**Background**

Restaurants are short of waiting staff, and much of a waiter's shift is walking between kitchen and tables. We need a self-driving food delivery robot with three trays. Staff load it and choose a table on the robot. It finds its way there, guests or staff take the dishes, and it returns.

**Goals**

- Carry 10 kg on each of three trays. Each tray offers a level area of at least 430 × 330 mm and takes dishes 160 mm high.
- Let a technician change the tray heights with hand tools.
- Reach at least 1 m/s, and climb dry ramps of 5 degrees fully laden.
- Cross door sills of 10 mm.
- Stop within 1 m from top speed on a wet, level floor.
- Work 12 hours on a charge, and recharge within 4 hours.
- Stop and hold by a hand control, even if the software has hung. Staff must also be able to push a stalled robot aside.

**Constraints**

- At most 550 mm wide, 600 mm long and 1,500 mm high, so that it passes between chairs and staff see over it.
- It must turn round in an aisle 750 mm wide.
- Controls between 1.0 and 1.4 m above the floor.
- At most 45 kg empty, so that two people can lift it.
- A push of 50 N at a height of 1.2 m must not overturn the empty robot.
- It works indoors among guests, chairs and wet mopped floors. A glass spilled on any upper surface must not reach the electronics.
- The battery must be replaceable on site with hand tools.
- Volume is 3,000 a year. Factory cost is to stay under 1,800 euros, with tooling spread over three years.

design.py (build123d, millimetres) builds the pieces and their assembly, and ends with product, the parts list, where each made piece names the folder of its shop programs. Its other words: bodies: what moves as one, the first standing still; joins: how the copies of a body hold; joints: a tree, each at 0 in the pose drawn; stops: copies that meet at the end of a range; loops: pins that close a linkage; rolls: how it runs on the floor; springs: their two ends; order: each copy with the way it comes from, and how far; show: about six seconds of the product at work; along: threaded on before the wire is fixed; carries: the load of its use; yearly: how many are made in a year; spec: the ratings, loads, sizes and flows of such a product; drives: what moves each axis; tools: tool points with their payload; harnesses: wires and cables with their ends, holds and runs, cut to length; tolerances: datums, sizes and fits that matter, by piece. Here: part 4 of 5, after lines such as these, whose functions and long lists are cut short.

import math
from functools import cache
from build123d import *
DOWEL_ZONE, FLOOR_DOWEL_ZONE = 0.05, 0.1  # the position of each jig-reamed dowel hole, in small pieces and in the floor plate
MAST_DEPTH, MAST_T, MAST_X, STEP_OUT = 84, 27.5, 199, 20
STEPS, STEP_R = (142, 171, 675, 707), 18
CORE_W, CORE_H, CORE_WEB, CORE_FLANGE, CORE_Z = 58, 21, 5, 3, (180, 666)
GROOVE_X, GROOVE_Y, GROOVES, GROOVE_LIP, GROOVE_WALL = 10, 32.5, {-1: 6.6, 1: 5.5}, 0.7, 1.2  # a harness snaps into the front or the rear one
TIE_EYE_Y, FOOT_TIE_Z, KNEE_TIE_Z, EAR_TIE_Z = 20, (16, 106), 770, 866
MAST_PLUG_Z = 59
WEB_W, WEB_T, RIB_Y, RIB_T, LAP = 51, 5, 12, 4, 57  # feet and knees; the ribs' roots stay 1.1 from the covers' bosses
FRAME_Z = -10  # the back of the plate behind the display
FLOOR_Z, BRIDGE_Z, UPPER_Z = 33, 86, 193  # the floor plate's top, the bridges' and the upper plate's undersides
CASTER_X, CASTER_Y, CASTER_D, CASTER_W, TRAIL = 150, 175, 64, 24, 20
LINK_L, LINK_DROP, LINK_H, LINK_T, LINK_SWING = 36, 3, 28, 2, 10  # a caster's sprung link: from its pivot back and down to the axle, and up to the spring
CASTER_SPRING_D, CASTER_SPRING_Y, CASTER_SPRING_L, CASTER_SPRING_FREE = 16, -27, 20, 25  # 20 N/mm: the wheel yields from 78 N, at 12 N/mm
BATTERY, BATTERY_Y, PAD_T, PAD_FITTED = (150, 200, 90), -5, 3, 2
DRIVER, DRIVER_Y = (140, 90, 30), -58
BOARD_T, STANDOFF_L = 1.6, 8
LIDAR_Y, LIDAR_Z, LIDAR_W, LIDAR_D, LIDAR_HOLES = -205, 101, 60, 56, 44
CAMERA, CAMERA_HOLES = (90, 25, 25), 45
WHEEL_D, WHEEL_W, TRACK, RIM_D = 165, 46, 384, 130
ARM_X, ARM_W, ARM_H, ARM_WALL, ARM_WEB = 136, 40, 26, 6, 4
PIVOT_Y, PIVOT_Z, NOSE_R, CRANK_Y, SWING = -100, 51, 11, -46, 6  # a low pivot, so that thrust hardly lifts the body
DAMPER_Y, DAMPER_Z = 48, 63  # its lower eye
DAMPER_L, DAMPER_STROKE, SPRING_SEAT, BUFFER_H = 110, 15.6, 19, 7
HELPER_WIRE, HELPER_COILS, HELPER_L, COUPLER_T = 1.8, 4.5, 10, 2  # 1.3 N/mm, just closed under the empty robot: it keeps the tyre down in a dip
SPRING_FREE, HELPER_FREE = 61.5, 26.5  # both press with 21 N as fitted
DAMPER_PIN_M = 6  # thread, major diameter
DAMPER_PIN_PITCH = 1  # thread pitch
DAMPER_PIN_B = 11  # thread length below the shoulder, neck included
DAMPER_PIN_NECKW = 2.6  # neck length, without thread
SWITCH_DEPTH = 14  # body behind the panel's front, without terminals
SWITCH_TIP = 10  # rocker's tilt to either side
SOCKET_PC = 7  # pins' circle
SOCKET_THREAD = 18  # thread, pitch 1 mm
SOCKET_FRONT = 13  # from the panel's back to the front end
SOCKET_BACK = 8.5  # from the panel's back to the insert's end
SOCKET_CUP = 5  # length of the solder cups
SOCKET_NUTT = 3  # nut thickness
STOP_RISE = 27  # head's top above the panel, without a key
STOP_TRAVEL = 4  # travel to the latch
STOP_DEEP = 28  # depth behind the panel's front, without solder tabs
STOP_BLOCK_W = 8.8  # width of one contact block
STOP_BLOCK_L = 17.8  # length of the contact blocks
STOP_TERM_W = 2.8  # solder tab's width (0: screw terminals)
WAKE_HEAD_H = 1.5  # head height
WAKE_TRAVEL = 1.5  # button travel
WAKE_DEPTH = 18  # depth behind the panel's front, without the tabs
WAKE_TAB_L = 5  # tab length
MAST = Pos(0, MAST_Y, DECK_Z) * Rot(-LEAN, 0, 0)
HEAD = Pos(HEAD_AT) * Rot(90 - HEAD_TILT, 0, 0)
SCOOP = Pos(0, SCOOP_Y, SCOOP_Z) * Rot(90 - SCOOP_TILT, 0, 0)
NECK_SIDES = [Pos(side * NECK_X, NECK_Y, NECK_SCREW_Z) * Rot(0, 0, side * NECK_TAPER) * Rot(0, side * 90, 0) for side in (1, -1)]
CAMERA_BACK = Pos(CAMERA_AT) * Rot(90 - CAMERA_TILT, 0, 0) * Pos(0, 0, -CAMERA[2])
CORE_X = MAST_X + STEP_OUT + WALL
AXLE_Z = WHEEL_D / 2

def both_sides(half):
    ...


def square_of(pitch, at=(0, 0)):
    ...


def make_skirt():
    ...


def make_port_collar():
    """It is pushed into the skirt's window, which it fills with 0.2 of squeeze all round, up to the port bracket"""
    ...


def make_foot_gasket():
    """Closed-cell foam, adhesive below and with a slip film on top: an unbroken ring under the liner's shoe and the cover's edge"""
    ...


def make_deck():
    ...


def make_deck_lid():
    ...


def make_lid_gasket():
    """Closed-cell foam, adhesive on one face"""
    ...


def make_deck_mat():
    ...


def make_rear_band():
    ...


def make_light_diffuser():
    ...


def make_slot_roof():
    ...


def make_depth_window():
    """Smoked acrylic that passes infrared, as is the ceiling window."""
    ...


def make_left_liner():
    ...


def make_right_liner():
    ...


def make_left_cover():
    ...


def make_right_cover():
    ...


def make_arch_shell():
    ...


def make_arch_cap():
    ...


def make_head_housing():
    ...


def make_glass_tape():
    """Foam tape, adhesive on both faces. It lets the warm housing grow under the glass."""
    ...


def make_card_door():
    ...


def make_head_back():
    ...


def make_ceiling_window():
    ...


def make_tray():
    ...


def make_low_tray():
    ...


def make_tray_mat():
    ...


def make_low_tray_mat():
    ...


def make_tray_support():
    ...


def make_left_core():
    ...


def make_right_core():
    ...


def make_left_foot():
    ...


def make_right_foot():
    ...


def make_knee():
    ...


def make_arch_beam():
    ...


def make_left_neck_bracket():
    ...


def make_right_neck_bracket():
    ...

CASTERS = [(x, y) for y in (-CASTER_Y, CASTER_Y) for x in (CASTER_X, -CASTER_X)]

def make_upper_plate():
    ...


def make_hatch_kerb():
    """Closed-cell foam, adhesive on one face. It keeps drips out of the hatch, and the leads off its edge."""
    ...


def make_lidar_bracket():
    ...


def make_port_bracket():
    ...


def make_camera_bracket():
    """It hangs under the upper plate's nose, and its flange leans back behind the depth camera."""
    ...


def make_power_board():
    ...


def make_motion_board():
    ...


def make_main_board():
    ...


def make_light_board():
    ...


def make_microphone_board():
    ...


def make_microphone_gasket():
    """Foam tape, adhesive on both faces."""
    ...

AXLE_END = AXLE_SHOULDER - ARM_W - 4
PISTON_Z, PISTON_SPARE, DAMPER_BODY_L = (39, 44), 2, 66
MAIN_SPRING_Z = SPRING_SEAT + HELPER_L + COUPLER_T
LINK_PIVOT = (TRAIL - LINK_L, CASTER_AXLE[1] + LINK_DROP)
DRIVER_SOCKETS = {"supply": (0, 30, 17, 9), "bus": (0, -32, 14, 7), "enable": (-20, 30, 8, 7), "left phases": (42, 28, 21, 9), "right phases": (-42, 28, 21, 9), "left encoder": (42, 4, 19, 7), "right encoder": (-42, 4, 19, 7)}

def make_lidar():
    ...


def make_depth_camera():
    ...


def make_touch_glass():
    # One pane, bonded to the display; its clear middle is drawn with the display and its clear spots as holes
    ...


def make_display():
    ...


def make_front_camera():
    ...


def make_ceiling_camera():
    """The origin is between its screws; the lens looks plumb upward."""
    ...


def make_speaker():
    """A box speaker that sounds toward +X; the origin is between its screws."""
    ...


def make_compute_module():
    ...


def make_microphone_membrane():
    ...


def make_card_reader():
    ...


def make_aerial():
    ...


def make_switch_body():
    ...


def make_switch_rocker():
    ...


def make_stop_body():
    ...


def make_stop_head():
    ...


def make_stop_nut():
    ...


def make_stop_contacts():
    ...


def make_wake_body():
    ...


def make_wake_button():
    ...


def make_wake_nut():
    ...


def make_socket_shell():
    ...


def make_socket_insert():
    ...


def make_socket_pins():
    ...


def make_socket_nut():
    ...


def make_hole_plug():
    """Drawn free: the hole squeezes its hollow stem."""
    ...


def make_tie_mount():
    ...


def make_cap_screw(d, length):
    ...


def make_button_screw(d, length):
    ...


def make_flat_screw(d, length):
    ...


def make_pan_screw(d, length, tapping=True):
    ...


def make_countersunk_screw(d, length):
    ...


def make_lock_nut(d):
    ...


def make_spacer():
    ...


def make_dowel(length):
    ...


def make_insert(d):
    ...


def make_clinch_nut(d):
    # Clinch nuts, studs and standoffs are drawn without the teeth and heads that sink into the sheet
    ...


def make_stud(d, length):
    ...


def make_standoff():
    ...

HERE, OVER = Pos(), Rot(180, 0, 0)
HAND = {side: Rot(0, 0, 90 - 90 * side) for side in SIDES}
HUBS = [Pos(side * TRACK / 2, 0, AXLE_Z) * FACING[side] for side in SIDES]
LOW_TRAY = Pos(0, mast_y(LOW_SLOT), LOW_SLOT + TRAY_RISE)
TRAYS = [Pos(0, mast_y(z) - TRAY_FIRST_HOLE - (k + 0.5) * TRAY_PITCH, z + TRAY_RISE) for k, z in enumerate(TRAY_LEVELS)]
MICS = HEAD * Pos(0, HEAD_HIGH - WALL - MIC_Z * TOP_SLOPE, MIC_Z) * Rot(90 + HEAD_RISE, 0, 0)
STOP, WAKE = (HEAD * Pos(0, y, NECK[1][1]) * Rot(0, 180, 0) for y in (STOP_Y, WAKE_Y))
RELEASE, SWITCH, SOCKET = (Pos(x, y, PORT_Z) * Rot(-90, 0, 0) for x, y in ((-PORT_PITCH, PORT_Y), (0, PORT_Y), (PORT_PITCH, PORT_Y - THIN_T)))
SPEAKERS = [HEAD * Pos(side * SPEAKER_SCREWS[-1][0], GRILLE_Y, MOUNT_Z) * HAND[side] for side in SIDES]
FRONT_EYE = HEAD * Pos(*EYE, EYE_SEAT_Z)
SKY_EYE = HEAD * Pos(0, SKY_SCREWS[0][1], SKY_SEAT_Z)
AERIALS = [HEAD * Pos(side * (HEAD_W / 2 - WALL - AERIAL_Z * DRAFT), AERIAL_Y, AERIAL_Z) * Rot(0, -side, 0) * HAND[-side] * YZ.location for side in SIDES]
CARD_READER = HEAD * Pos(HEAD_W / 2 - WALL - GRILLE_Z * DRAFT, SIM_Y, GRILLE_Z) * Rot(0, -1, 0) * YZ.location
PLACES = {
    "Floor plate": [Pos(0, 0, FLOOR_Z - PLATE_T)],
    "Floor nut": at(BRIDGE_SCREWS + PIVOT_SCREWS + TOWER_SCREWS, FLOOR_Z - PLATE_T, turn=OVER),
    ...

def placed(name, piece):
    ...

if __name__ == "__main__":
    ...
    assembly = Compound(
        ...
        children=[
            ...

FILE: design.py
            *placed("Driver stud", make_stud(3, 10)),  # Driver stud
            *placed("Driver nut", make_lock_nut(3)),  # Driver nut
            *placed("Power board standoff", make_standoff()),  # Power board standoff
            *placed("Power board", make_power_board()),  # Power board
            *placed("Power board screw", make_pan_screw(3, 6, tapping=False)),  # Power board screw
            *placed("Lidar bracket", make_lidar_bracket()),  # Lidar bracket
            *placed("Lidar", make_lidar()),  # Lidar
            *placed("Lidar screw", make_pan_screw(3, 6, tapping=False)),  # Lidar screw
            *placed("Port bracket", make_port_bracket()),  # Port bracket
            *placed("Bracket screw", make_cap_screw(4, 8)),  # Bracket screw
            *placed("Main switch", make_switch_body()),  # Main switch
            *placed("Main switch rocker", make_switch_rocker()),  # Main switch rocker
            *placed("Charge socket", make_socket_shell()),  # Charge socket
            *placed("Charge socket insert", make_socket_insert()),  # Charge socket insert
            *placed("Charge socket pins", make_socket_pins()),  # Charge socket pins
            *placed("Charge socket nut", make_socket_nut()),  # Charge socket nut
            *placed("Release button body", make_wake_body()),  # Release button body
            *placed("Release button", make_wake_button()),  # Release button
            *placed("Release button nut", make_wake_nut()),  # Release button nut
            *placed("Port collar", make_port_collar()),  # Port collar
            *placed("Skirt", make_skirt()),  # Skirt
            *placed("Skirt screw", make_cap_screw(4, 8)),  # Skirt screw
            *placed("Slot roof", make_slot_roof()),  # Slot roof
            *placed("Roof screw", make_pan_screw(3.5, 13)),  # Roof screw
            *placed("Light board", make_light_board()),  # Light board
            *placed("Light board screw", make_pan_screw(2.9, 9.5)),  # Light board screw
            *placed("Upper plate", make_upper_plate()),  # Upper plate
            *placed("Hatch kerb", make_hatch_kerb()),  # Hatch kerb
            *placed("Foot nut", make_clinch_nut(6)),  # Foot nut
            *placed("Deck nut", make_clinch_nut(4)),  # Deck nut
            *placed("Motion board standoff", make_standoff()),  # Motion board standoff
            *placed("Motion board", make_motion_board()),  # Motion board
            *placed("Motion board screw", make_pan_screw(3, 6, tapping=False)),  # Motion board screw
            *placed("Camera bracket", make_camera_bracket()),  # Camera bracket
            *placed("Camera bracket nut", make_clinch_nut(4)),  # Camera bracket nut
            *placed("Camera bracket screw", make_cap_screw(4, 8)),  # Camera bracket screw
            *placed("Depth camera", make_depth_camera()),  # Depth camera
            *placed("Depth camera screw", make_pan_screw(3, 6, tapping=False)),  # Depth camera screw
            *placed("Tie mount", make_tie_mount()),  # Tie mount
            *placed("Rear band", make_rear_band()),  # Rear band
            *placed("Light diffuser", make_light_diffuser()),  # Light diffuser
            *placed("Left foot", make_left_foot()),  # Left foot
            *placed("Right foot", make_right_foot()),  # Right foot
            *placed("Foot screw", make_cap_screw(6, 14)),  # Foot screw
            *placed("Deck", make_deck()),  # Deck
            *placed("Depth window", make_depth_window()),  # Depth window
            *placed("Deck screw", make_cap_screw(4, 8)),  # Deck screw
            *placed("Band screw", make_pan_screw(3.5, 13)),  # Band screw
            *placed("Lid insert", make_insert(3)),  # Lid insert
            *placed("Lid gasket", make_lid_gasket()),  # Lid gasket
            *placed("Foot gasket", make_foot_gasket()),  # Foot gasket
            *placed("Hole plug", make_hole_plug()),  # Hole plug
            *placed("Deck lid", make_deck_lid()),  # Deck lid
            *placed("Lid screw", make_flat_screw(3, 8)),  # Lid screw
            *placed("Deck mat", make_deck_mat()),  # Deck mat
            *placed("Left core", make_left_core()),  # Left core
            *placed("Right core", make_right_core()),  # Right core
            *placed("Lower core screw", make_flat_screw(4, 10)),  # Lower core screw
            *placed("Upper core screw", make_flat_screw(4, 10)),  # Upper core screw
            *placed("Knee", make_knee()),  # Knee
            *placed("Arch beam", make_arch_beam()),  # Arch beam
            *placed("Beam screw", make_cap_screw(5, 10)),  # Beam screw
            *placed("Left neck bracket", make_left_neck_bracket()),  # Left neck bracket
            *placed("Right neck bracket", make_right_neck_bracket()),  # Right neck bracket
            *placed("Neck bracket screw", make_cap_screw(4, 8)),  # Neck bracket screw
            *placed("Neck nut", make_clinch_nut(5)),  # Neck nut
            *placed("Neck screw", make_button_screw(5, 8)),  # Neck screw
            *placed("Neck spacer", make_spacer()),  # Neck spacer
            *placed("Neck insert", make_insert(4)),  # Neck insert
            *placed("Neck tab screw", make_cap_screw(4, 10)),  # Neck tab screw
            *placed("Arch shell", make_arch_shell()),  # Arch shell
            *placed("Arch shell screw", make_cap_screw(4, 8)),  # Arch shell screw
            *placed("Arch cap", make_arch_cap()),  # Arch cap
            *placed("Arch cap screw", make_pan_screw(3.5, 25)),  # Arch cap screw
            *placed("Left liner", make_left_liner()),  # Left liner
            *placed("Right liner", make_right_liner()),  # Right liner
            *placed("Left cover", make_left_cover()),  # Left cover
            *placed("Right cover", make_right_cover()),  # Right cover
            *placed("Cover screw", make_countersunk_screw(3.5, 19)),  # Cover screw
            *placed("Toe screw", make_countersunk_screw(2.9, 9.5)),  # Toe screw
            *placed("Head back", make_head_back()),  # Head back
            *placed("Ceiling window", make_ceiling_window()),  # Ceiling window
            *placed("Ceiling camera", make_ceiling_camera()),  # Ceiling camera
            *placed("Ceiling camera screw", make_pan_screw(2.9, 9.5)),  # Ceiling camera screw
            *placed("Stop button body", make_stop_body()),  # Stop button body
            *placed("Stop button head", make_stop_head()),  # Stop button head
            *placed("Stop button contacts", make_stop_contacts()),  # Stop button contacts
            *placed("Stop button nut", make_stop_nut()),  # Stop button nut
            *placed("Wake button body", make_wake_body()),  # Wake button body
            *placed("Wake button", make_wake_button()),  # Wake button
            *placed("Wake button nut", make_wake_nut()),  # Wake button nut
            *placed("Head housing", make_head_housing()),  # Head housing
            *placed("Head screw", make_pan_screw(3.5, 13)),  # Head screw
            *placed("Card door", make_card_door()),  # Card door
            *placed("Card reader", make_card_reader()),  # Card reader
            *placed("Glass tape", make_glass_tape()),  # Glass tape
            *placed("Touch glass", make_touch_glass()),  # Touch glass
            *placed("Display", make_display()),  # Display
            *placed("Main board", make_main_board()),  # Main board
            *placed("Compute module", make_compute_module()),  # Compute module
            *placed("Front camera", make_front_camera()),  # Front camera
            *placed("Speaker", make_speaker()),  # Speaker
            *placed("Aerial", make_aerial()),  # Aerial
            *placed("Head inner screw", make_pan_screw(2.9, 9.5)),  # Head inner screw
            *placed("Microphone membrane", make_microphone_membrane()),  # Microphone membrane
            *placed("Microphone gasket", make_microphone_gasket()),  # Microphone gasket
            *placed("Microphone board", make_microphone_board()),  # Microphone board
            *placed("Tray support", make_tray_support()),  # Tray support
            *placed("Support dowel", make_dowel(12)),  # Support dowel
            *placed("Support screw", make_button_screw(5, 16)),  # Support screw
            *placed("Low tray", make_low_tray()),  # Low tray
            *placed("Tray", make_tray()),  # Tray
            *placed("Tray screw", make_button_screw(4, 8)),  # Tray screw
            *placed("Low tray mat", make_low_tray_mat()),  # Low tray mat
            *placed("Tray mat", make_tray_mat()),  # Tray mat
        ]
    )


# The product


def copies(name, *numbers):
    return [f"{name}-{k}" for k in numbers or range(1, len(PLACES[name]) + 1)]


def share(name, k, of=2):
    """The copies that belong to the k-th of several like units."""
    each = len(PLACES[name]) // of
    return copies(name)[(k - 1) * each : k * each]


def point(frame, *local):
    return [round(v, 2) for v in (frame * Pos(*local)).position]


def way(frame, *local):
    return [round(v, 5) for v in (frame * Pos(*local)).position - frame.position]


def made(folder, material, finish):
    return {"folder": folder, "material": material, "finish": finish}


def bought(name, material, finish, grams, threads=None):
    return {"bought": name, "material": material, "finish": finish, "grams": grams, **({"threads": threads} if threads else {})}


def thread(male, d, pitch, start, end, points=((0, 0),)):
    return [{"male": male, "d": d, "pitch": pitch, "from": [x, y, start], "to": [x, y, end]} for x, y in points]


def dowel_holes(seat, centres, zone=DOWEL_ZONE):
    """Reamed holes that are held to each other; seat is a point on the datum face."""
    centres = [[round(v, 2) for v in centre] for centre in centres]
    return {"datums": [list(seat), *centres[:2]], "features": [{"at": centre, "size": "H7", "position": zone} for centre in centres]}


def put(what, side=None, travel=25):
    names = (copies(what) if what in PLACES else [what]) if isinstance(what, str) else what
    return {"put": names, **({"from": list(side), "travel": travel} if side else {})}


def group(name, *steps):
    return {"group": name, "steps": list(steps)}


GREY, WHITE = "#66676d paint", "#f4f4f4 plastic"
CASTER = f"sprung swivel castor, top plate 60 x 60, 64 x 24 polyurethane, ball bearings, 50 kg, 6 travel, elastomer spring 20 N/mm, {CASTER_SPRING_FREE} free, {CASTER_SPRING_L} fitted"
HUB_MOTOR = "brushless hub servo motor 6.5 inch, 24 V 150 W, 5 N m, with spring-applied brake 24 V 7 W 4 N m, Hall sensors, 4096-count encoder and tyre"
DAMPER = f"coil-over damper with bump rubber, {DAMPER_L} between eyes, 35 stroke, main spring 14 N/mm, {SPRING_FREE} free, {DAMPER_L - SPRING_SEAT - MAIN_SPRING_Z} fitted, on a helper of 1.3 N/mm, closed from {HELPER_FREE} to {HELPER_L}"
CHARGE_SOCKET = "push-pull circular connector, size 3, M18 panel socket, 2 pins, 60 V, 25 A, IP54"
STOP_BUTTON = "emergency stop button 16 mm, 30 mm head, twist release, 2 NC"
MAIN_SWITCH = "round rocker switch, hole 20, on-off, 6 A 250 V"
PUSH_BUTTON = "panel push button 12 mm, momentary, flush, 2 A"
RELEASE_BUTTON = "panel push button 12 mm, momentary, flush, 2 A 36 V, IP65"
DISPLAY = "touch display 10.1 inch, 1200 x 1920, 5 V 3 W, with bonded cover glass"
UP, DOWN, LEFT, RIGHT, FRONT, BACK = [0, 0, 1], [0, 0, -1], [1, 0, 0], [-1, 0, 0], [0, -1, 0], [0, 1, 0]
MAST_UP, MAST_DOWN = way(MAST, 0, 0, 1), way(MAST, 0, 0, -1)
HEAD_FRONT, HEAD_BACK = way(HEAD, 0, 0, 1), way(HEAD, 0, 0, -1)
PAIR = [(1, "left", 1), (2, "right", -1)]
CORNERS = list(enumerate(("front left", "front right", "rear left", "rear right"), 1))

BODIES, JOINTS = {"frame": [], "stop button": ["Stop button head-1"], "wake button": ["Wake button-1"], "release button": ["Release button-1"], "rocker": ["Main switch rocker-1"]}, []
for k, name, side in PAIR:
    x = side * ARM_X
    BODIES[f"{name} arm"] = [f"{piece}-{k}" for piece in ("Swing arm", "Axle cap", "Hub motor stator", "Hub brake", "Damper pin", "Damper pin washer", "Damper pin nut")]
    BODIES[f"{name} arm"] += share("Pivot bush", k) + share("Axle screw", k) + share("Hub bearing inner ring", k)
    BODIES[f"{name} wheel"] = [f"Hub motor rotor-{k}", f"Tyre-{k}", *share("Hub bearing outer ring", k)]
    BODIES[f"{name} damper"] = [f"Damper body-{k}", f"Damper spring-{k}", f"Spring coupler-{k}", f"Helper spring-{k}"]
    BODIES[f"{name} damper rod"] = [f"Damper rod-{k}", f"Damper buffer-{k}"]
    JOINTS += [
        {"name": f"{name} suspension", "type": "hinge", "on": "frame", "moves": f"{name} arm", "at": [x, PIVOT_Y, PIVOT_Z], "axis": LEFT, "range": [-SWING, SWING], "holds_by": "load"},
        {"name": f"{name} wheel", "type": "hinge", "on": f"{name} arm", "moves": f"{name} wheel", "at": [side * TRACK / 2, 0, AXLE_Z], "axis": LEFT},
        {"name": f"{name} damper eye", "type": "hinge", "on": f"{name} arm", "moves": f"{name} damper", "at": [x, DAMPER_Y, DAMPER_Z], "axis": LEFT},
        {"name": f"{name} damper stroke", "type": "slide", "on": f"{name} damper", "moves": f"{name} damper rod", "at": [x, DAMPER_Y, DAMPER_Z + PISTON_Z[1]], "axis": UP, "range": [-DAMPER_STROKE, DAMPER_STROKE]},
    ]
for (k, name), (x, y) in zip(CORNERS, CASTERS):
    BODIES[f"{name} fork"], BODIES[f"{name} link"], BODIES[f"{name} caster"] = [f"Caster fork-{k}", f"Caster spring-{k}"], [f"Caster link-{k}"], [f"Caster wheel-{k}"]
    JOINTS += [
        {"name": f"{name} swivel", "type": "hinge", "on": "frame", "moves": f"{name} fork", "at": [x, y, BRIDGE_Z - 9], "axis": UP},
        {"name": f"{name} link", "type": "hinge", "on": f"{name} fork", "moves": f"{name} link", "at": [x, y + LINK_PIVOT[0], BRIDGE_Z + LINK_PIVOT[1]], "axis": LEFT, "range": [0, LINK_SWING], "holds_by": "load"},
        {"name": f"{name} caster", "type": "hinge", "on": f"{name} link", "moves": f"{name} caster", "at": [x, y + TRAIL, CASTER_D / 2], "axis": LEFT},
    ]
JOINTS += [
    {"name": "stop button", "type": "slide", "on": "frame", "moves": "stop button", "at": point(STOP, 0, 0, STOP_RISE), "axis": HEAD_FRONT, "range": [0, STOP_TRAVEL], "holds_by": ["Stop button body-1", "Stop button head-1"]},
    # The wake and release buttons are sent back by springs of their own
    {"name": "wake button", "type": "slide", "on": "frame", "moves": "wake button", "at": point(WAKE, 0, 0, WAKE_HEAD_H), "axis": HEAD_FRONT, "range": [0, WAKE_TRAVEL], "holds_by": "hand"},
    {"name": "release button", "type": "slide", "on": "frame", "moves": "release button", "at": point(RELEASE, 0, 0, WAKE_HEAD_H), "axis": FRONT, "range": [0, WAKE_TRAVEL], "holds_by": "hand"},
    {"name": "main switch", "type": "hinge", "on": "frame", "moves": "rocker", "at": point(SWITCH, 0, 0, 0), "axis": RIGHT, "range": [0, 2 * SWITCH_TIP], "holds_by": ["Main switch-1", "Main switch rocker-1"]},
]

# Screws in metal threads without a lock nut carry a nylon locking patch, which their names and the joins leave out
JOINS = [
    *([nut, sheet, "press"] for name, sheet in (
        ("Floor nut", "Floor plate-1"), ("Battery cover nut", "Floor plate-1"), ("Driver stud", "Battery cover-1"), ("Battery tray nut", "Battery cover-1"), ("Power board standoff", "Battery cover-1"),
        ("Foot nut", "Upper plate-1"), ("Deck nut", "Upper plate-1"), ("Motion board standoff", "Upper plate-1"),
        ("Camera bracket nut", "Camera bracket-1"), ("Card door", "Head housing-1"), ("Hole plug", "Deck-1"), ("Port collar", "Skirt-1"),
        ("Lid insert", "Deck-1"), ("Neck insert", "Head back-1"),  # knurled, and pressed in hot
    ) for nut in copies(name)),
    *([piece, f"{seat}-{k}", "press"] for name, seat in (
        ("Caster nut", "Caster bridge"), ("Bridge nut", "Caster bridge"), ("Damper bracket nut", "Damper bracket"), ("Pivot bush", "Swing arm"), ("Pivot dowel", "Pivot bracket"),
    ) for k in (1, 2) for piece in share(name, k)),
    *([f"Hub motor stator-{k}", f"Axle cap-{k}", "clamp"] for k in (1, 2)),
    *([f"Neck nut-{k}", f"{name.capitalize()} neck bracket-1", "press"] for k, name, _ in PAIR),
    *([dowel, support, "press"] for k, support in enumerate(copies("Tray support"), 1) for dowel in share("Support dowel", k, 6)),
    ["Charge socket insert-1", "Charge socket-1", "crimp"],  # as sold
    ["Main switch-1", "Port bracket-1", "snap"],
    ["Compute module-1", "Main board-1", "solder"],  # reflowed with the board's other parts, not in a step of its own
    *([piece, seat, "glue"] for pieces, seat in (  # by adhesive film or tape; the diffuser by a bead of glue
        (copies("Droop stop"), "Floor plate-1"),
        (["Battery pad-1"], "Battery tray-1"),
        ([*copies("Tie mount")[:2], "Battery pad-2"], "Battery cover-1"),
        ([*copies("Tie mount")[2:7], "Hatch kerb-1"], "Upper plate-1"),
        (copies("Tie mount", 8, 9), "Port bracket-1"),
        (["Tie mount-10"], "Motor driver-1"),
        (copies("Tie mount", 11, 12), "Arch beam-1"),
        (["Depth window-1", "Lid gasket-1", *copies("Foot gasket")], "Deck-1"),
        (["Light diffuser-1"], "Rear band-1"),
        (["Ceiling window-1"], "Head back-1"),
        (["Glass tape-1", "Card reader-1", "Microphone gasket-1", *copies("Microphone membrane"), *copies("Aerial")], "Head housing-1"),
        (["Touch glass-1"], "Glass tape-1"),
        (["Microphone board-1"], "Microphone gasket-1"),
    ) for piece in pieces),
    ["Deck mat-1", "Deck-1", "rests"],
    ["Low tray mat-1", "Low tray-1", "rests"],
    *([f"Tray mat-{k}", f"Tray-{k}", "rests"] for k in (1, 2)),
]


def bridge_steps(k):
    posts = (k, k + 2)
    return [
        group(
            f"bridge {k}",
            put(f"Caster bridge-{k}"),
            put(share("Caster nut", k), UP),
            put(share("Bridge nut", k), DOWN, 60),
            put(copies("Post", *posts), UP),
            put(copies("Post screw", *posts), DOWN, 70),
            *(put([f"Caster {piece}-{n}" for piece in ("plate", "fork", "link", "spring", "wheel")], DOWN, 70) for n in (2 * k - 1, 2 * k)),
            put(share("Caster screw", k), DOWN, 100),
        ),
        put(f"@bridge {k}", UP, 200),
    ]


def drive_steps(k, name, side):
    outer, inner = [side, 0, 0], [-side, 0, 0]
    motor = [f"Hub motor stator-{k}", f"Hub brake-{k}", f"Hub motor rotor-{k}", f"Tyre-{k}", *share("Hub bearing inner ring", k), *share("Hub bearing outer ring", k)]

    def damper_pin(n):
        return put(f"Damper pin-{n}", outer, 60), put(f"Damper pin washer-{n}", inner), put(f"Damper pin nut-{n}", inner)

    return [
        group(f"{name} pivot bracket", put(f"Pivot bracket-{k}"), put(share("Pivot dowel", k), DOWN)),
        put(f"@{name} pivot bracket", UP, 180),
        put(share("Pivot bracket screw", k), UP, 180),
        group(
            f"{name} drive",
            put(f"Swing arm-{k}"),
            put(f"Pivot bush-{2 * k - 1}", outer),
            put(f"Pivot bush-{2 * k}", inner),
            put([*(f"Damper {piece}-{k}" for piece in ("body", "rod", "buffer", "spring")), f"Spring coupler-{k}", f"Helper spring-{k}"], UP, 40),
            *damper_pin(k),
            put(motor, UP, 200),
            {"put": [f"Axle cap-{k}"], "path": [[0, 0, 20], [0, -100, 0]]},
            put(share("Axle screw", k), UP, 45),
        ),
        put(f"@{name} drive", UP, 200),
        put(f"Pivot pin-{k}", outer, 140),
        put(f"Pivot washer-{k}", inner),
        put(f"Pivot nut-{k}", inner),
        group(f"{name} damper bracket", put(f"Damper bracket-{k}"), put(f"Damper bracket nut-{k}", DOWN, 170)),
        put(f"@{name} damper bracket", UP, 170),
        put(copies("Damper bracket screw", 2 * k - 1, 2 * k), UP, 170),
        *damper_pin(k + 2),
        put(f"Stay-{k}", UP, 170),
        put(f"Stay screw-{k}", DOWN, 50),
    ]


def from_both_sides(name, travel=30, inside=True):
    return [put(share(name, k), [-side if inside else side, 0, 0], travel) for k, _, side in PAIR]


def support_steps(k, side):
    return [
        group(f"support {k}", put(f"Tray support-{k}"), put(share("Support dowel", k, 6), [side, 0, 0])),
        put(f"@support {k}", [-side, 0, 0], 70),
        put(f"Support screw-{k}", [-side, 0, 0], 80),
    ]


def tray_steps(level, tray_copy, mat_copy):
    return [
        *(step for k, _, side in PAIR for step in support_steps(2 * level - 2 + k, side)),
        {"put": [tray_copy], "path": [[0, 0, 5], [0, -600, 0]]},
        put(share("Tray screw", level, 3), UP),
        {"put": [mat_copy], "path": [[0, 0, 25], [0, -600, 0]]},
    ]


# Service: low tray, deck mat and lid come off for fuses, boards, driver and the battery's plug.
# With five leads unplugged, and the six screws under the deck's plugs and the two under the stays out, the whole top lifts off the skirt and the drives.
# The mast is wired on the bench and plugs in at each foot, behind the white cover. Four screws open the head.
# Its aerials are plugged on the bench and stay with the display half, which comes 150 off on its five other leads.
ORDER = [
    put("Floor plate"), put("Floor nut", DOWN), put("Battery cover nut", DOWN), put("Droop stop", UP),
    *bridge_steps(1), *bridge_steps(2), put("Bridge screw", UP, 70),
    *drive_steps(*PAIR[0]), *drive_steps(*PAIR[1]),
    group(
        "battery cover", put("Battery cover"), put("Driver stud", DOWN, 110), put("Power board standoff", DOWN, 110), put("Battery pad-2", DOWN, 100),
        put("Battery tray nut", UP, 110), put("Tie mount-1", LEFT), put("Tie mount-2", RIGHT),
        put("Motor driver", UP), put("Driver nut", UP, 40), put("Tie mount-10", RIGHT), put("Power board", UP, 40), put("Power board screw", UP, 40),
    ),
    put("@battery cover", UP, 170), put("Battery cover screw", UP, 170),
    group("battery", put("Battery tray"), put("Battery pad-1", UP, 40), put("Battery", UP, 40)),
    put("@battery", DOWN, 130), put("Battery tray screw", DOWN, 40),
    group("lidar", put("Lidar bracket"), put("Lidar", UP), put("Lidar screw", DOWN)),
    put("@lidar", UP, 110),
    group(
        "ports", put("Port bracket"), {"put": ["Charge socket-1", "Charge socket insert-1", "Charge socket pins-1"], "path": [[0, -20, 0], [0, 0, 40]]}, put("Charge socket nut", BACK),
        put(["Main switch-1", "Main switch rocker-1"], BACK, 35), put(["Release button body-1", "Release button-1"], BACK, 35), put("Release button nut", FRONT, 90),
        put(copies("Tie mount", 8, 9), UP, 40),
    ),
    put("@ports", UP, 110), put("Bracket screw", UP, 80),
    group("skirt", put("Skirt"), put("Light board", UP, 80), put("Light board screw", UP, 80)),
    put("@skirt", UP, 200), put("Skirt screw", UP, 60), put("Port collar", BACK), put("Slot roof", UP, 70), put("Roof screw", UP, 70),
    group("depth camera", put("Camera bracket"), put("Camera bracket nut", DOWN), put("Depth camera", way(CAMERA_BACK, *UP)), put("Depth camera screw", way(CAMERA_BACK, *DOWN), 45)),
    group(
        "upper plate", put("Upper plate"), put("Foot nut", DOWN, 35), put("Deck nut", DOWN, 35), put("Motion board standoff", DOWN, 40),
        put("@depth camera", FRONT, 50), put("Camera bracket screw", UP, 45),
        put("Hatch kerb", UP, 40), put("Motion board", UP, 40), put("Motion board screw", UP, 40), put(copies("Tie mount")[2:7], UP, 40),
    ),
    put("@upper plate", UP, 80), put(copies("Post screw")[4:], UP, 50), put(copies("Stay screw", 3, 4), UP, 50), put(copies("Damper bracket screw", 5, 6), UP, 50),
    put("Left foot", UP, 60), put("Right foot", UP, 60), put("Foot screw", UP, 60),
    group("band", put("Rear band"), put("Light diffuser", DOWN)),
    group("deck", put("Deck"), put("Lid insert", UP), put("Lid gasket", UP), put("Hole plug", UP), put("Depth window", way(SCOOP, 0, 0, 1), 40)),
    {"put": ["@deck"], "path": [[0, 0, 50], way(MAST, 0, 0, 300)]},
    put("Deck screw", UP, 60), put("@band", BACK, 320), put("Band screw", UP, 40),
    *({"put": [f"Foot gasket-{k}"], "path": [[0, 0, 8], way(MAST, 0, 0, STEPS[0] - 11), way(MAST, side * 22, 0, 32), way(MAST, 0, 0, 90)]} for k, _, side in PAIR),
    put("Deck lid", UP, 260), put("Lid screw", UP), put("Deck mat", MAST_UP, 260),
    *(group(f"{name} neck", put(f"{name.capitalize()} neck bracket"), put(f"Neck nut-{k}", way(MAST * NECK_SIDES[k - 1], 0, 0, -1), 40)) for k, name, _ in PAIR),
    group(
        "mast", put("Arch beam"), put("Tie mount-11", way(MAST, *FRONT)), put("Tie mount-12", way(MAST, *BACK)), put("Arch shell", MAST_DOWN, 80), put("Arch shell screw", MAST_DOWN, 50),
        put("Knee-1", LEFT, 100), put("Knee-2", RIGHT, 100), put("Beam screw", MAST_UP, 60), put("@left neck", MAST_UP, 70), put("@right neck", MAST_UP, 70), put("Neck bracket screw", MAST_UP, 150),
        put("Left core", MAST_DOWN, 80), put("Right core", MAST_DOWN, 80), *from_both_sides("Upper core screw"),
    ),
    put("@mast", MAST_UP, 80), *from_both_sides("Lower core screw"),

    put("Left liner", RIGHT, 80), put("Right liner", LEFT, 80),
    put("Left cover", LEFT, 60), put("Right cover", RIGHT, 60), *from_both_sides("Cover screw"), put("Toe screw", way(MAST, 0, -1, 0)),
    put("Arch cap", MAST_UP, 170), put("Arch cap screw", MAST_DOWN, 50),
    group(
        "head back", put("Head back"), put("Neck insert", HEAD_FRONT, 100),
        put("Ceiling window", way(HEAD, 0, 1, 0), 60), put("Ceiling camera", HEAD_FRONT, 100), put("Ceiling camera screw", HEAD_FRONT, 100),
        put(["Stop button body-1", "Stop button head-1"], HEAD_BACK), put("Stop button nut", HEAD_FRONT, 100), put("Stop button contacts", HEAD_FRONT, 100),
        put(["Wake button body-1", "Wake button-1"], HEAD_BACK, 35), put("Wake button nut", HEAD_FRONT, 100),
    ),
    {"put": ["@head back"], "path": [way(HEAD, 0, 14, 0), way(MAST, 0, 0, 150)]}, put("Neck tab screw", HEAD_FRONT, 100),
    *(put(f"Neck {piece}-{k}", way(MAST * NECK_SIDES[k - 1], 0, 0, 1)) for k in (1, 2) for piece in ("spacer", "screw")),
    group("main board", put("Main board"), put("Compute module", HEAD_BACK)),
    group("microphones", put("Microphone board"), put("Microphone gasket", way(MICS, 0, 0, -1))),
    group(
        "head", put("Head housing"), put("Glass tape", HEAD_FRONT), put(["Touch glass-1", "Display-1"], HEAD_FRONT),
        put("Front camera", HEAD_BACK, 70), put("Speaker", HEAD_BACK, 70), put("@main board", HEAD_BACK, 70), put("Head inner screw", HEAD_BACK, 70),
        {"put": copies("Microphone membrane"), "path": [way(MICS, 0, 0, 3), way(HEAD, 0, 0, -60)]},
        {"put": ["@microphones"], "path": [way(MICS, 0, 0, 3), way(HEAD, 0, 0, -60)]},
        put("Card reader", HEAD_BACK, 70), put("Aerial", HEAD_BACK, 30), put("Card door", LEFT),
    ),
    put("@head", HEAD_FRONT, 70), put("Head screw", HEAD_BACK, 60),
    *tray_steps(1, "Low tray-1", "Low tray mat-1"), *tray_steps(2, "Tray-1", "Tray mat-1"), *tray_steps(3, "Tray-2", "Tray mat-2"),
]

# Wiring
# BAT      battery, 25.2 V, 20 A fuse: "Battery" to the power board. CHARGE, 29.4 V 8 A, 10 A fuse and diodes: "Charge".
# VDRIVE   25.2 V, 12 A, through relay K1, after a switched precharge, and read back: "Drive supply" to the driver, which feeds the phases,
#          Hall sensors and encoder of each hub motor through "Left motor" and "Right motor". Commands: "Drive bus",
#          a CAN line that is ended by 120 ohm in the driver and on the main board.
# VSW      25.2 V, 3 A fuse, through "Switches", to both converters and the stop button.
# RUN      VSW behind one contact of the stop button. It alone feeds the precharge, the release button and, while K1 is called for,
#          the driver's hardware enable ("Drive enable") and both brakes, 0.3 A each, in the motors' harnesses. The other contact breaks
#          the coil of K1. So the stop button and the main switch each cut the drives and drop the brakes, without firmware.
# RELEASE  RUN, for as long as the release button is held: it lifts the brakes, locks out K1, enable and precharge, and is read by the controller.
# +12V     power board, 3 A: relay coil, and 2 A through "Supply riser" and "Head supply" to the main board.
# +5V      power board, 3 A: "Motion supply" to the motion board, which feeds and reads "Lidar" and switches "Light".
#          Polyfuses: LIDAR_5V 0.75 A, LIGHT_5V 0.5 A.
# +5V/3V3  main board, 5 A and 0.3 A: compute module, display, three cameras, microphones, speakers, card and wake button,
#          each on the harness of its name; "Data riser" and "Head data" bring the depth camera's USB and the motion board's CAN.
#          Polyfuses: PANEL_5V 1 A, DEPTH_5V 0.75 A, SKY_5V and EYE_5V 0.35 A each; the 3.3 V regulator limits itself.


def port(board, ref, **words):
    return {"board": f"{board} board-1", "ref": ref, **words}


def end(copy, by, frame, spot, out, row, **words):
    return {"on": copy, "by": by, "at": point(frame, *spot), "out": way(frame, *out), "row": way(frame, *row), **words}


def driver_socket(name, by):
    return end("Motor driver-1", by, PLACES["Motor driver"][0], (*DRIVER_SOCKETS[name][:2], DRIVER[2]), UP, LEFT)


def tie(k, bundle):
    mount = PLACES["Tie mount"][k - 1]
    return {"tie": f"Tie mount-{k}", "at": point(mount, 0, 0, 5.2 + bundle / 2), "along": way(mount, *LEFT)}


def breakout(frame, spot, along):
    return {"at": point(frame, *spot), "along": way(frame, *along)}


def led(frame, *spots):
    return [point(frame, *spot) for spot in spots]


def cores(nets, amps, first=range(1, 10), second=range(1, 10)):
    """nets: net/colour. first, second: their pins at the two ends."""
    return [[word.split("/")[0], str(a), str(b), word.split("/")[1], amps] for word, a, b in zip(nets.split(), first, second)]


def wires(nets, size, amps, start="a", finish="b", **pins):
    return [[net, f"{start}.{a}", f"{finish}.{b}", f"{size} {colour}", amps] for net, a, b, colour, _ in cores(nets, amps, **pins)]


def lead(name, after, a, b, via, cover=None, **words):
    run = ["a", *via, "b"]
    return {"name": name, "after": after, "ends": {"a": a, "b": b}, "runs": [{"via": run, "cover": cover} if cover else run], **words}


def motor_harness(k, name, side):
    return {
        "name": f"{name.capitalize()} motor",
        "after": "Battery cover screw-1",
        "ends": {
            "hub": end(f"Hub motor stator-{k}", "lead", HUBS[k - 1], (0, 0, AXLE_END), DOWN, BACK, pitch=0.6),
            "phases": driver_socket(f"{name} phases", "MR60"),
            "encoder": driver_socket(f"{name} encoder", "JST PH 8"),
            "brake": port("Power", f"J{7 + k}"),
        },
        "holds": {"tie": tie(k, 8), "fork": breakout(HERE, (side * 80, -62, 178), (-side, 0.8, 1))},
        "runs": [
            {"via": ["hub", 100, [side * 92, -28, AXLE_Z], "tie", 130, [side * 90, -102, 120], "fork"], "cover": "sleeve"},
            ["fork", 75, [side * 52, -38, 194], "phases"],
            ["fork", 60, [side * 52, -54, 182], "encoder"],
            ["fork", 145 if side > 0 else 115, [side * 74, -10, 180], "brake"],
        ],
        "wires": [
            *wires("U/yellow V/green W/blue", "AWG16 silicone", 6, "hub", "phases"),
            *wires(ENCODER, "AWG26 flex", 0.05, "hub", "encoder", first=range(4, 12)),
            *wires("BRAKE/orange GND/violet", "AWG24 flex", 0.3, "hub", "brake", first=(12, 13)),
        ],
    }


def on_upright(side, *spots):
    """The left harness climbs its upright's front edge and the right one the rear edge; the spots are those of the left."""
    return led(MAST * HAND[side], *spots)


def edge_tie(side, copy, z, **words):
    return {"tie": copy, "at": on_upright(side, (MAST_X + 11, -WEB_W / 2 - 2, z))[0], "along": MAST_UP, **words}


def mast_plug(side, copy, by, out, mate, **words):
    return end(copy, by, MAST * HAND[side], (MAST_X + 12, -WEB_W / 2 - 2, MAST_PLUG_Z), out, BACK, mates=mate, **words)


def mast_holds(k, name, side):
    hand = name.capitalize()
    return {
        "foot": edge_tie(side, f"{hand} foot-1", FOOT_TIE_Z[1], after=MAST_STANDS),
        **{name: {"by": f"{hand} core-1", "at": on_upright(side, (CORE_X + GROOVE_X, -GROOVE_Y, z))[0], "along": MAST_UP} for name, z in GROOVE_ENDS.items()},
        "knee": edge_tie(side, f"Knee-{k}", KNEE_TIE_Z),
        "beam": tie(10 + k, 5.6),
        "ear": {"tie": f"{hand} neck bracket-1", "at": point(MAST, side * 43, 13.5, EAR_TIE_Z), "along": MAST_UP},
        "neck": breakout(MAST, (side * 36, 6, 894), (-0.3 * side, -0.4, 1)),
    }


def up_the_mast(side, over_the_beam):
    runs = (
        {"via": ["plug", 40, "foot", 93, *on_upright(side, (213, -31, 135), (231, -32, 174)), "groove in"]},
        {"via": ["groove in", GROOVE_ENDS["groove out"] - GROOVE_ENDS["groove in"], "groove out"], "dressed": True},
        {"via": ["groove out", 121, *on_upright(side, (231, -32, 672), (213, -31, 715)), "knee", 95, *on_upright(side, (203, -32, 815)), "beam", *over_the_beam, "ear", 31, "neck"]},
    )
    return [{**run, "cover": "braid"} for run in runs]


ENCODER = "SENSOR_5V/red SENSOR_0V/black A/white B/grey HALL_U/yellow HALL_V/green HALL_W/blue HEAT/brown"
BASE_WIRED, PLATE_WIRED, MAST_WIRED, MAST_STANDS, HEAD_WIRED = "Bracket screw-1", "Foot screw-1", "Upper core screw-8", "Lower core screw-8", "Card reader-1"
HEAD_POWER, STOP_LOOP, CAN = "+12V/red GND/black", "+12V/red COIL/brown VSW/orange RUN/white", "CANH/yellow CANL/green GND/black"
GROOVE_ENDS = {"groove in": CORE_Z[0] + 10, "groove out": CORE_Z[1] - 10}
DEPTH_USB = "DEPTH_5V/red DEPTH_DM/white DEPTH_DP/green GND/black GND/grey"  # the last is the screen's sleeved drain wire
USB_C_PINS = (4, 7, 6, 1, 12)  # USB Type-C: A4 VBUS, A7 D-, A6 D+, A1 GND, A12 GND and shell; the moulded plug joins both rows and holds the 56k pull-up on CC
HARNESSES = [
    lead(
        "Battery", BASE_WIRED, end("Battery-1", "lead", HERE, (52, BATTERY_Y + BATTERY[1] / 2, 108), BACK, LEFT, pitch=5), port("Power", "J1"),
        [150, [50, 130, 140], [43, 112, 185]], wires=wires("GND/black BAT/red", "AWG14 silicone", 14),
    ),
    lead(
        "Charge", BASE_WIRED, end("Charge socket-1", "solder", SOCKET, (0, 0, -SOCKET_BACK - SOCKET_CUP), DOWN, LEFT, pitch=SOCKET_PC), port("Power", "J3"),
        [45, "tie", 150, [22, 140, 125], [13, 112, 174]], "twisted", holds={"tie": tie(8, 5.8)}, wires=wires("GND/black CHARGE/red", "AWG16 silicone", 8),
    ),
    {
        "name": "Switches",
        "after": BASE_WIRED,
        "ends": {
            "board": port("Power", "J6"),
            "switch": end("Main switch-1", "spade 4.8", SWITCH, (0, 0, -SWITCH_DEPTH - 1), DOWN, BACK, pitch=7),
            "release": end("Release button body-1", "solder", RELEASE, (0, 0, -WAKE_DEPTH - WAKE_TAB_L), DOWN, LEFT, pitch=5),
        },
        "holds": {"tie": tie(9, 4.6)},
        "runs": [["switch", 41, "tie"], ["release", 44, "tie"], {"via": ["tie", 135, [-16, 140, 125], [-20, 114, 164], "board"], "cover": "twisted"}],
        "wires": [*wires("VLOGIC/red VSW/orange", "AWG20", 2.4, "switch", "board"), *wires("RUN/white RELEASE/blue", "AWG20", 0.6, "release", "board", second=(3, 4))],
    },
    lead("Drive supply", BASE_WIRED, port("Power", "J2"), driver_socket("supply", "XT60"), [100, [12, -5, 198]], wires=wires("GND/black VDRIVE/red", "AWG14 silicone", 12)),
    lead("Drive enable", BASE_WIRED, port("Power", "J10"), driver_socket("enable", "JST PH 2"), [75, [-19, -8, 176]], "twisted", wires=wires("RUN_IN/white GND/black", "AWG26", 0.01)),
    *(motor_harness(*hand) for hand in PAIR),
    lead(
        "Lidar", BASE_WIRED, end("Lidar-1", "JST GH 4", PLACES["Lidar"][0], (-12, LIDAR_W / 2, 14), BACK, LEFT), port("Motion", "J4", after=PLATE_WIRED),
        [128, [-48, -135, 120], [-66, -112, 137], "tie", 160, [-67, -58, 160], [-68, -90, 195], [-58, -125, 223]], "sleeve", holds={"tie": tie(10, 3)},
        wires=wires("LIDAR_5V/red GND/black LIDAR_TX/white LIDAR_RX/green", "AWG26", 0.4),
    ),
    lead(
        "Motion supply", PLATE_WIRED, port("Power", "J7"), port("Motion", "J1"),
        [150, [-62, 8, 195], [-104, -15, 208], "tie", 135, [-85, -88, 214], [-42, -105, 221]], "sleeve", holds={"tie": tie(7, 6)},
        wires=wires("+5V/red GND/black ENABLE/yellow RUN_SENSE/white BAT_SENSE/orange CHARGE_SENSE/blue DRIVE_SENSE/grey PRECHARGE/green RELEASE_SENSE/violet", "AWG24", 0.8),
    ),
    lead("Drive bus", PLATE_WIRED, port("Motion", "J2"), driver_socket("bus", "JST PH 3"), [95, [0, -112, 221], [0, -92, 195]], "twisted", wires=wires("CANH/yellow CANL/green GND/black", "AWG26", 0.05)),
    lead(
        "Light", PLATE_WIRED, port("Motion", "J5"), port("Light", "J1"),
        [150, [50, -122, 221], [105, -90, 208], "front", 141, "rear", 150, [106, 175, 200], [90, 215, 180]], "sleeve", holds={"front": tie(3, 3.4), "rear": tie(4, 3.4)},
        wires=wires("LIGHT_5V/red BLUE_L/blue BLUE_R/violet GREEN/green RED/orange", "AWG26", 0.25),
    ),
    {
        "name": "Supply riser",
        "after": PLATE_WIRED,
        "ends": {"supply": port("Power", "J4"), "loop": port("Power", "J5"), "socket": mast_plug(-1, "Right foot-1", "Micro-Fit 2x3", DOWN, "Head supply.plug")},
        "holds": {"root": breakout(HERE, (-80, 68, 192), (-1, 0, 1)), "tie": tie(6, 5.4), "foot": edge_tie(-1, "Right foot-1", FOOT_TIE_Z[0])},
        "runs": [["supply", 50, "root"], ["loop", 60, "root"], {"via": ["root", 95, "tie", 95, [-203, 26, 212], "foot", 37, "socket"], "cover": "braid"}],
        "wires": [*wires(HEAD_POWER, "AWG20", 2, "supply", "socket"), *wires(STOP_LOOP, "AWG24", 0.7, "loop", "socket", second=range(3, 7))],
    },
    {
        "name": "Head supply",
        "after": MAST_WIRED,
        "ends": {
            "plug": mast_plug(-1, "Right foot-1", "Micro-Fit 2x3", UP, "Supply riser.socket", after=MAST_STANDS), "head": port("Main", "J1"),
            "stop": end("Stop button contacts-1", "spade 2.8", STOP, (0, 0, -STOP_DEEP), DOWN, LEFT, after="Neck screw-2", pins={
                str(k): point(STOP, x * STOP_BLOCK_W, y * (STOP_BLOCK_L - 1.6 * STOP_TERM_W), -STOP_DEEP - 0.5) for k, (x, y) in enumerate(square_of(1), 1)
            }),
        },
        "holds": mast_holds(*PAIR[1]),
        "runs": [
            *up_the_mast(-1, [142, *led(MAST, (-110, 28, 846), (-62, 17, 843))]),
            ["neck", 230, *led(HEAD, (-28, 30, -90), (-34, 62, -62), (-44, 20, -56)), "head"],
            ["neck", 85, *led(HEAD, (-18, -14, -66)), "stop"],
        ],
        "wires": [*wires(HEAD_POWER, "AWG20", 2, "plug", "head"), *wires(STOP_LOOP, "AWG24", 0.7, "plug", "stop", first=range(3, 7))],
    },
    {
        "name": "Data riser",
        "after": PLATE_WIRED,
        "ends": {
            "camera": end("Depth camera-1", "USB-C", CAMERA_BACK, (CAMERA[0] / 2, 0, 10), LEFT, UP),
            "motion": port("Motion", "J3"), "socket": mast_plug(1, "Left foot-1", "Micro-Fit 2x4", DOWN, "Head data.plug"),
        },
        "holds": {"tie": tie(5, 5.4), "foot": edge_tie(1, "Left foot-1", FOOT_TIE_Z[0])},
        "runs": [["camera", 150, [100, -185, 210], [115, -140, 206], "tie"], ["motion", 130, [70, -146, 227], [115, -132, 210], "tie"], ["tie", 135, [198, -72, 208], "foot", 36, "socket"]],
        "cables": [
            {"kind": "4x0.14 screened USB cable", "d": 3, "from": "camera", "to": "socket", "cores": cores(DEPTH_USB, 0.4, first=USB_C_PINS)},
            {"kind": "3x0.14 screened cable", "d": 3, "from": "motion", "to": "socket", "cores": cores(CAN, 0.05, second=range(6, 9))},
        ],
    },
    {
        "name": "Head data",
        "after": MAST_WIRED,
        "ends": {"plug": mast_plug(1, "Left foot-1", "Micro-Fit 2x4", UP, "Data riser.socket", after=MAST_STANDS), "usb": port("Main", "J3"), "can": port("Main", "J2")},
        "holds": mast_holds(*PAIR[0]),
        "runs": [
            *up_the_mast(1, [150, *led(MAST, (125, -24, 847), (90, 8, 846), (62, 17, 842))]),
            ["neck", 250, *led(HEAD, (22, 40, -98), (28, 82, -72), (44, 40, -56)), "usb"],
            ["neck", 250, *led(HEAD, (30, 25, -92), (26, 58, -68), (34, 10, -60), (44, -25, -60)), "can"],
        ],
        "cables": [
            {"kind": "4x0.14 screened USB cable", "d": 3, "from": "plug", "to": "usb", "cores": cores(DEPTH_USB, 0.4)},
            {"kind": "3x0.14 screened cable", "d": 3, "from": "plug", "to": "can", "cores": cores(CAN, 0.05, first=range(6, 9))},
        ],
    },
    lead(
        "Ceiling camera", "Wake button nut-1", end("Ceiling camera-1", "JST GH 4", SKY_EYE, (0, -4, 26), UP, LEFT), port("Main", "J4"),
        [270, *led(HEAD, (-4, 92, -62), (-25, 128, -54), (-55, 100, -56), (-50, 40, -58))], "twisted", wires=wires("SKY_5V/red SKY_DM/white SKY_DP/green GND/black", "AWG28", 0.2),
    ),
    lead(
        "Wake button", "Wake button nut-1", end("Wake button body-1", "solder", WAKE, (0, 0, -WAKE_DEPTH - WAKE_TAB_L), DOWN, LEFT, pitch=5), port("Main", "J5"),
        [260, *led(HEAD, (-4, 50, -64), (-25, 100, -48), (-58, 70, -50), (-60, 10, -54))], "twisted", wires=wires("WAKE/white GND/black", "AWG28", 0.01),
    ),
    lead(
        "Display", HEAD_WIRED, end("Display-1", "FFC 30", HEAD, (0, -92, FRAME_Z), DOWN, RIGHT), port("Main", "J6"),
        [40, *led(HEAD, (0, -82, -22))], cables=[{"kind": "FFC 30-way 0.5 pitch", "from": "a", "to": "b", "amps": 0.2}],
    ),
    lead(
        "Front camera", HEAD_WIRED, end("Front camera-1", "JST GH 4", FRONT_EYE, (0, 0, -BOARD_T - 4), DOWN, LEFT, keyed="label"), port("Main", "J7", keyed="label"),
        [90, *led(HEAD, (38, 95, -42))], "twisted", wires=wires("EYE_5V/red EYE_DM/white EYE_DP/green GND/black", "AWG28", 0.1),
    ),
    lead(
        "Microphones", HEAD_WIRED, port("Microphone", "J1"), port("Main", "J8"),
        [108, *led(HEAD, (14, 85, -48))], wires=wires("+3V3/red GND/black MIC_CLK/yellow MIC_D0/white MIC_D1/green MIC_D2/blue", "AWG28", 0.02),
    ),
    lead(
        "Card reader", HEAD_WIRED, end("Card reader-1", "lead", CARD_READER, (-3, 0, -18), DOWN, LEFT, pitch=1), port("Main", "J13"),
        [50, *led(HEAD, (56, -34, -40))], wires=wires("SIM_VCC/red SIM_RST/white SIM_CLK/yellow SIM_IO/green GND/black", "AWG28", 0.02),
    ),
    *(
        lead(
            f"{name.capitalize()} speaker", HEAD_WIRED, end(f"Speaker-{k}", "lead", SPEAKERS[k - 1], (6, -24, -22), RIGHT, BACK, pitch=2), port("Main", f"J{8 + k}"),
            [60], "twisted", wires=wires(f"{name.upper()}_P/red {name.upper()}_N/black", "AWG26", 0.5),
        )
        for k, name, _ in PAIR
    ),
    *(
        lead(
            f"{name.capitalize()} aerial", "Aerial-2", end(f"Aerial-{k}", "lead", AERIALS[k - 1], (0, 0, 1), UP, LEFT), port("Main", f"J{10 + k}", exit=way(HEAD, 0, -1, 0)),
            [135, *led(HEAD, (side * 45, -66, -42), (side * 27, -30, -30))], cables=[{"kind": "coax", "d": 1.13, "from": "a", "to": "b", "amps": 0.01}],
        )
        for k, name, side in PAIR
    ),
]

WHEELS = [[f"{name} wheel", f"Tyre-{k}"] for k, name, _ in PAIR] + [[f"{name} caster", f"Caster wheel-{k}"] for k, name in CORNERS]
TRAY_COPIES = list(zip(["Low tray-1", *copies("Tray")], [LOW_TRAY, *TRAYS]))

product = {
    "name": "Three-tray restaurant serving robot",
    "yearly": 3000,
    "pieces": {
        "Floor plate": made("floor_plate", "mild steel S235", "zinc steel"),
        "Caster bridge": made("caster_bridge", "mild steel S235", "zinc steel"),
        "Post": made("post", "aluminium 6061-T6", "aluminium"),
        "Stay": made("stay", "aluminium 6061-T6", "aluminium"),
        "Pivot bracket": made("pivot_bracket", "aluminium 6061-T6", "aluminium"),
        "Pivot pin": made("pivot_pin", "stainless steel 303", "stainless steel"),
        "Swing arm": made("swing_arm", "aluminium A380", "aluminium"),
        "Axle cap": made("axle_cap", "aluminium 6061-T6", "aluminium"),
        "Damper bracket": made("damper_bracket", "mild steel S235", "zinc steel"),
        "Battery tray": made("battery_tray", "mild steel S235", "zinc steel"),
        "Battery pad": made("battery_pad", "foam", "black foam"),
        "Battery cover": made("battery_cover", "galvanised steel DX51D", "zinc steel"),
        "Power board": made("power_board", "FR4", "green"),
        "Lidar bracket": made("lidar_bracket", "galvanised steel DX51D", "zinc steel"),
        "Port bracket": made("port_bracket", "steel DC01", "black paint"),
        "Port collar": made("port_collar", "silicone", "black rubber"),
        "Skirt": made("skirt", "PC-ABS V0", GREY),
        "Slot roof": made("slot_roof", "PC-ABS V0", "black plastic"),
        "Light board": made("light_board", "FR4", "white"),
        "Upper plate": made("upper_plate", "mild steel S235", "zinc steel"),
        "Hatch kerb": made("hatch_kerb", "foam", "black foam"),
        "Motion board": made("motion_board", "FR4", "green"),
        "Camera bracket": made("camera_bracket", "galvanised steel DX51D", "zinc steel"),
        "Rear band": made("rear_band", "PC-ABS V0", WHITE),
        "Light diffuser": made("light_diffuser", "PC", "#a8ccff plastic"),
        "Left foot": made("left_foot", "aluminium A380", "aluminium"),
        "Right foot": made("right_foot", "aluminium A380", "aluminium"),
        "Deck": made("deck", "PC-ABS V0", GREY),
        "Depth window": made("depth_window", "acrylic", "#18181a plastic"),
        "Deck lid": made("deck_lid", "PC-ABS V0", "black plastic"),
        "Lid gasket": made("lid_gasket", "foam", "black foam"),
        "Foot gasket": made("foot_gasket", "foam", "white foam"),
        "Deck mat": made("deck_mat", "silicone", "#55565b rubber"),
        "Left core": made("left_core", "aluminium 6063-T6", "black anodised aluminium"),
        "Right core": made("right_core", "aluminium 6063-T6", "black anodised aluminium"),
        "Knee": made("knee", "aluminium A380", "aluminium"),
        "Arch beam": made("arch_beam", "aluminium 6063-T6", "aluminium"),
        "Left neck bracket": made("left_neck_bracket", "mild steel S235", "zinc steel"),
        "Right neck bracket": made("right_neck_bracket", "mild steel S235", "zinc steel"),
        "Arch shell": made("arch_shell", "PC-ABS", GREY),
        "Arch cap": made("arch_cap", "PC-ABS", WHITE),
        "Left liner": made("left_liner", "PC-ABS", GREY),
        "Right liner": made("right_liner", "PC-ABS", GREY),
        "Left cover": made("left_cover", "PC-ABS", WHITE),
        "Right cover": made("right_cover", "PC-ABS", WHITE),
        "Head back": made("head_back", "PC-ABS V0", WHITE),
        "Ceiling window": made("ceiling_window", "acrylic", "#18181a plastic"),
        "Head housing": made("head_housing", "PC-ABS V0", GREY),
        "Glass tape": made("glass_tape", "foam", "black foam"),
        "Card door": made("card_door", "silicone", "#62636a rubber"),
        "Main board": made("main_board", "FR4", "green"),
        "Microphone gasket": made("microphone_gasket", "foam", "black foam"),
        "Microphone board": made("microphone_board", "FR4", "green"),
        "Tray support": made("tray_support", "aluminium A380", "#38383c paint"),
        "Low tray": made("low_tray", "aluminium 5052-H32", "black paint"),
        "Tray": made("tray", "aluminium 5052-H32", "black paint"),
        "Low tray mat": made("low_tray_mat", "silicone", "#2c2c30 rubber"),
        "Tray mat": made("tray_mat", "silicone", "#2c2c30 rubber"),
        "Caster plate": bought(CASTER, "steel", "zinc steel", 115),
        "Caster fork": bought(CASTER, "steel", "zinc steel", 135),
        "Caster link": bought(CASTER, "steel", "zinc steel", 65),
        "Caster spring": bought(CASTER, "polyurethane rubber", "yellow rubber", 2),
        "Caster wheel": bought(CASTER, "polyurethane", "dark grey plastic", 95),
        "Pivot bush": bought("flanged plain bush 10 x 12 x 7, flange 18, plastic", "filled pa6 with solid lubricant", "dark grey plastic", 0.56),
        "Hub motor stator": bought(HUB_MOTOR, "steel", "steel", 1250),
        "Hub brake": bought(HUB_MOTOR, "steel", "blackened steel", 400),
        "Hub motor rotor": bought(HUB_MOTOR, "aluminium", "aluminium", 1100),
        "Hub bearing inner ring": bought(HUB_MOTOR, "steel", "steel", 16),
        "Hub bearing outer ring": bought(HUB_MOTOR, "steel", "steel", 23),
        "Tyre": bought(HUB_MOTOR, "rubber", "black rubber", 420),
        "Damper body": bought(DAMPER, "aluminium", "black anodised aluminium", 40),
        "Damper rod": bought(DAMPER, "steel", "chrome", 60),
        "Damper buffer": bought(DAMPER, "rubber", "black rubber", 1.5),
        "Damper spring": bought(DAMPER, "spring steel", "red paint", 32),
        "Spring coupler": bought(DAMPER, "acetal", "black plastic", 1),
        "Helper spring": bought(DAMPER, "spring steel", "red paint", 9),
        "Damper pin": bought("shoulder screw 8 x 40, M6, ISO 7379, 12.9", "steel", "blackened steel", 23, thread(True, DAMPER_PIN_M, DAMPER_PIN_PITCH, -DAMPER_PIN_NECKW, -DAMPER_PIN_B)),
        "Droop stop": bought("self-adhesive rubber bumper 20 x 6", "rubber", "black rubber", 1.8),
        "Battery": bought("lithium-ion battery pack 25.2 V 24 Ah, with protection board and thermistor, 200 x 150 x 90", "lithium-ion cells", "blue plastic", 4200),
        "Motor driver": bought("two-channel hub servo driver 24 V, 2 x 15 A peak, CAN", "aluminium", "black anodised aluminium", 380),
        "Lidar": bought("2D time-of-flight lidar 5 V 2 W, 25 m, UART", "PC", "black plastic", 170, thread(False, 3, 0.5, 0, 7, square_of(LIDAR_HOLES))),
        "Main switch": bought(MAIN_SWITCH, "pa6", "black plastic", 4.1),
        "Main switch rocker": bought(MAIN_SWITCH, "pc", "red plastic", 1.6),
        "Charge socket": bought(CHARGE_SOCKET, "zinc alloy, nickel plated", "nickel", 14.9, thread(True, SOCKET_THREAD, 1, 0, SOCKET_FRONT)),
        "Charge socket insert": bought(CHARGE_SOCKET, "phenolic", "black plastic", 2.4),
        "Charge socket pins": bought(CHARGE_SOCKET, "brass, silver plated", "brass", 1.54),
        "Charge socket nut": bought(CHARGE_SOCKET, "brass, nickel plated", "nickel", 2.4, thread(False, SOCKET_THREAD, 1, 2, 2 + SOCKET_NUTT)),
        "Depth camera": bought("colour and depth camera 5 V 2 W, USB, field 90 by 65 degrees, 90 x 25 x 25", "aluminium", "black anodised aluminium", 72, thread(False, 3, 0.5, 0, 6, both_sides([(CAMERA_HOLES / 2, 0)]))),
        "Tie mount": bought("self-adhesive cable tie mount 19 x 19", "pa6", "white plastic", 0.7),
        "Cover screw": bought("countersunk thread-forming screw for plastics 3.5 x 19", "steel", "blackened steel", 1.3, thread(True, 3.5, -1.57, -2, -19)),
        "Ceiling camera": bought("infrared marker camera module 5 V 1 W, USB", "PC", "black plastic", 16),
        "Stop button body": bought(STOP_BUTTON, "pa6", "yellow plastic", 5, thread(True, 16, 1, -9.5, -0.5)),
        "Stop button head": bought(STOP_BUTTON, "pa6", "red plastic", 6),
        "Stop button contacts": bought(STOP_BUTTON, "pa6", "grey plastic", 5),
        "Stop button nut": bought(STOP_BUTTON, "pa6", "grey plastic", 1.5, thread(False, 16, 1, -5.9, -2)),
        "Wake button body": bought(PUSH_BUTTON, "stainless steel 304", "stainless steel", 5, thread(True, 12, 0.75, 0, -12)),
        "Wake button": bought(PUSH_BUTTON, "stainless steel 304", "stainless steel", 0.8),
        "Wake button nut": bought(PUSH_BUTTON, "nickel brass", "nickel", 1.1, thread(False, 12, 0.75, -2, -5)),
        "Release button body": bought(RELEASE_BUTTON, "stainless steel 304", "stainless steel", 5, thread(True, 12, 0.75, 0, -12)),
        "Release button": bought(RELEASE_BUTTON, "stainless steel 304", "stainless steel", 0.8),
        "Release button nut": bought(RELEASE_BUTTON, "nickel brass", "nickel", 1.1, thread(False, 12, 0.75, -2, -5)),
        "Hole plug": bought("silicone sealing plug for a 12 mm hole, flat head 16", "silicone", "black rubber", 0.8),
        "Neck spacer": bought("steel spacer ring 5.3 x 8 x 2", "steel", "zinc steel", 0.45),
        "Toe screw": bought("countersunk thread-forming screw for plastics 2.9 x 9.5", "steel", "blackened steel", 0.45, thread(True, 2.9, -1.1, -1.6, -9.5)),
        "Card reader": bought("push-push SIM card holder with lead", "pa6", "black plastic", 5),
        "Touch glass": bought(DISPLAY, "glass", "#1c1c1e plastic", 100),
        "Display": bought(DISPLAY, "LCD module in a steel frame", "#030305 plastic", 330),
        "Compute module": bought("eight-core compute module 5 V 5 W with Wi-Fi, LTE and heat sink, 41 x 41", "aluminium", "black anodised aluminium", 48),
        "Front camera": bought("camera module 5 V 0.5 W, USB", "PC", "#2a2c36 plastic", 4),
        "Speaker": bought("box loudspeaker 70 x 30 x 19, 8 ohm, 2 W", "ABS", "black plastic", 42),
        "Microphone membrane": bought("self-adhesive waterproof acoustic membrane 8 x 0.3", "ePTFE", "white plastic", 0.02),
        "Aerial": bought("self-adhesive board aerial 44 x 12 with U.FL lead", "FR4", "black plastic", 1),
        "Floor nut": {"bought": "CLINCH M5"},
        "Battery cover nut": {"bought": "CLINCH M4"},
        "Bridge screw": {"bought": "ISO4762 M5x8"},
        "Bridge nut": {"bought": "CLINCH M4"},
        "Caster screw": {"bought": "ISO4762 M5x8"},
        "Caster nut": {"bought": "CLINCH M5"},
        "Post screw": {"bought": "ISO4762 M6x14"},
        "Stay screw": {"bought": "ISO7380 M6x12"},
        "Pivot dowel": {"bought": "ISO2338 4x8"},
        "Pivot bracket screw": {"bought": "ISO4762 M5x10"},
        "Pivot washer": {"bought": "ISO7089 M8"},
        "Pivot nut": {"bought": "ISO7040 M8"},
        "Axle screw": {"bought": "ISO4762 M5x35"},
        "Damper pin washer": {"bought": "ISO7089 M6"},
        "Damper pin nut": {"bought": "ISO7040 M6"},
        "Damper bracket nut": {"bought": "CLINCH M5"},
        "Damper bracket screw": {"bought": "ISO4762 M5x8"},
        "Battery cover screw": {"bought": "ISO4762 M4x8"},
        "Battery tray nut": {"bought": "CLINCH M4"},
        "Battery tray screw": {"bought": "ISO7380 M4x10"},
        "Driver stud": {"bought": "STUD M3x10"},
        "Driver nut": {"bought": "ISO10511 M3"},
        "Power board standoff": {"bought": "STANDOFF M3x8"},
        "Power board screw": {"bought": "ISO7045 M3x6"},
        "Lidar screw": {"bought": "ISO7045 M3x6"},
        "Bracket screw": {"bought": "ISO4762 M4x8"},
        "Skirt screw": {"bought": "ISO4762 M4x8"},
        "Roof screw": {"bought": "TAPPING 3.5x13"},
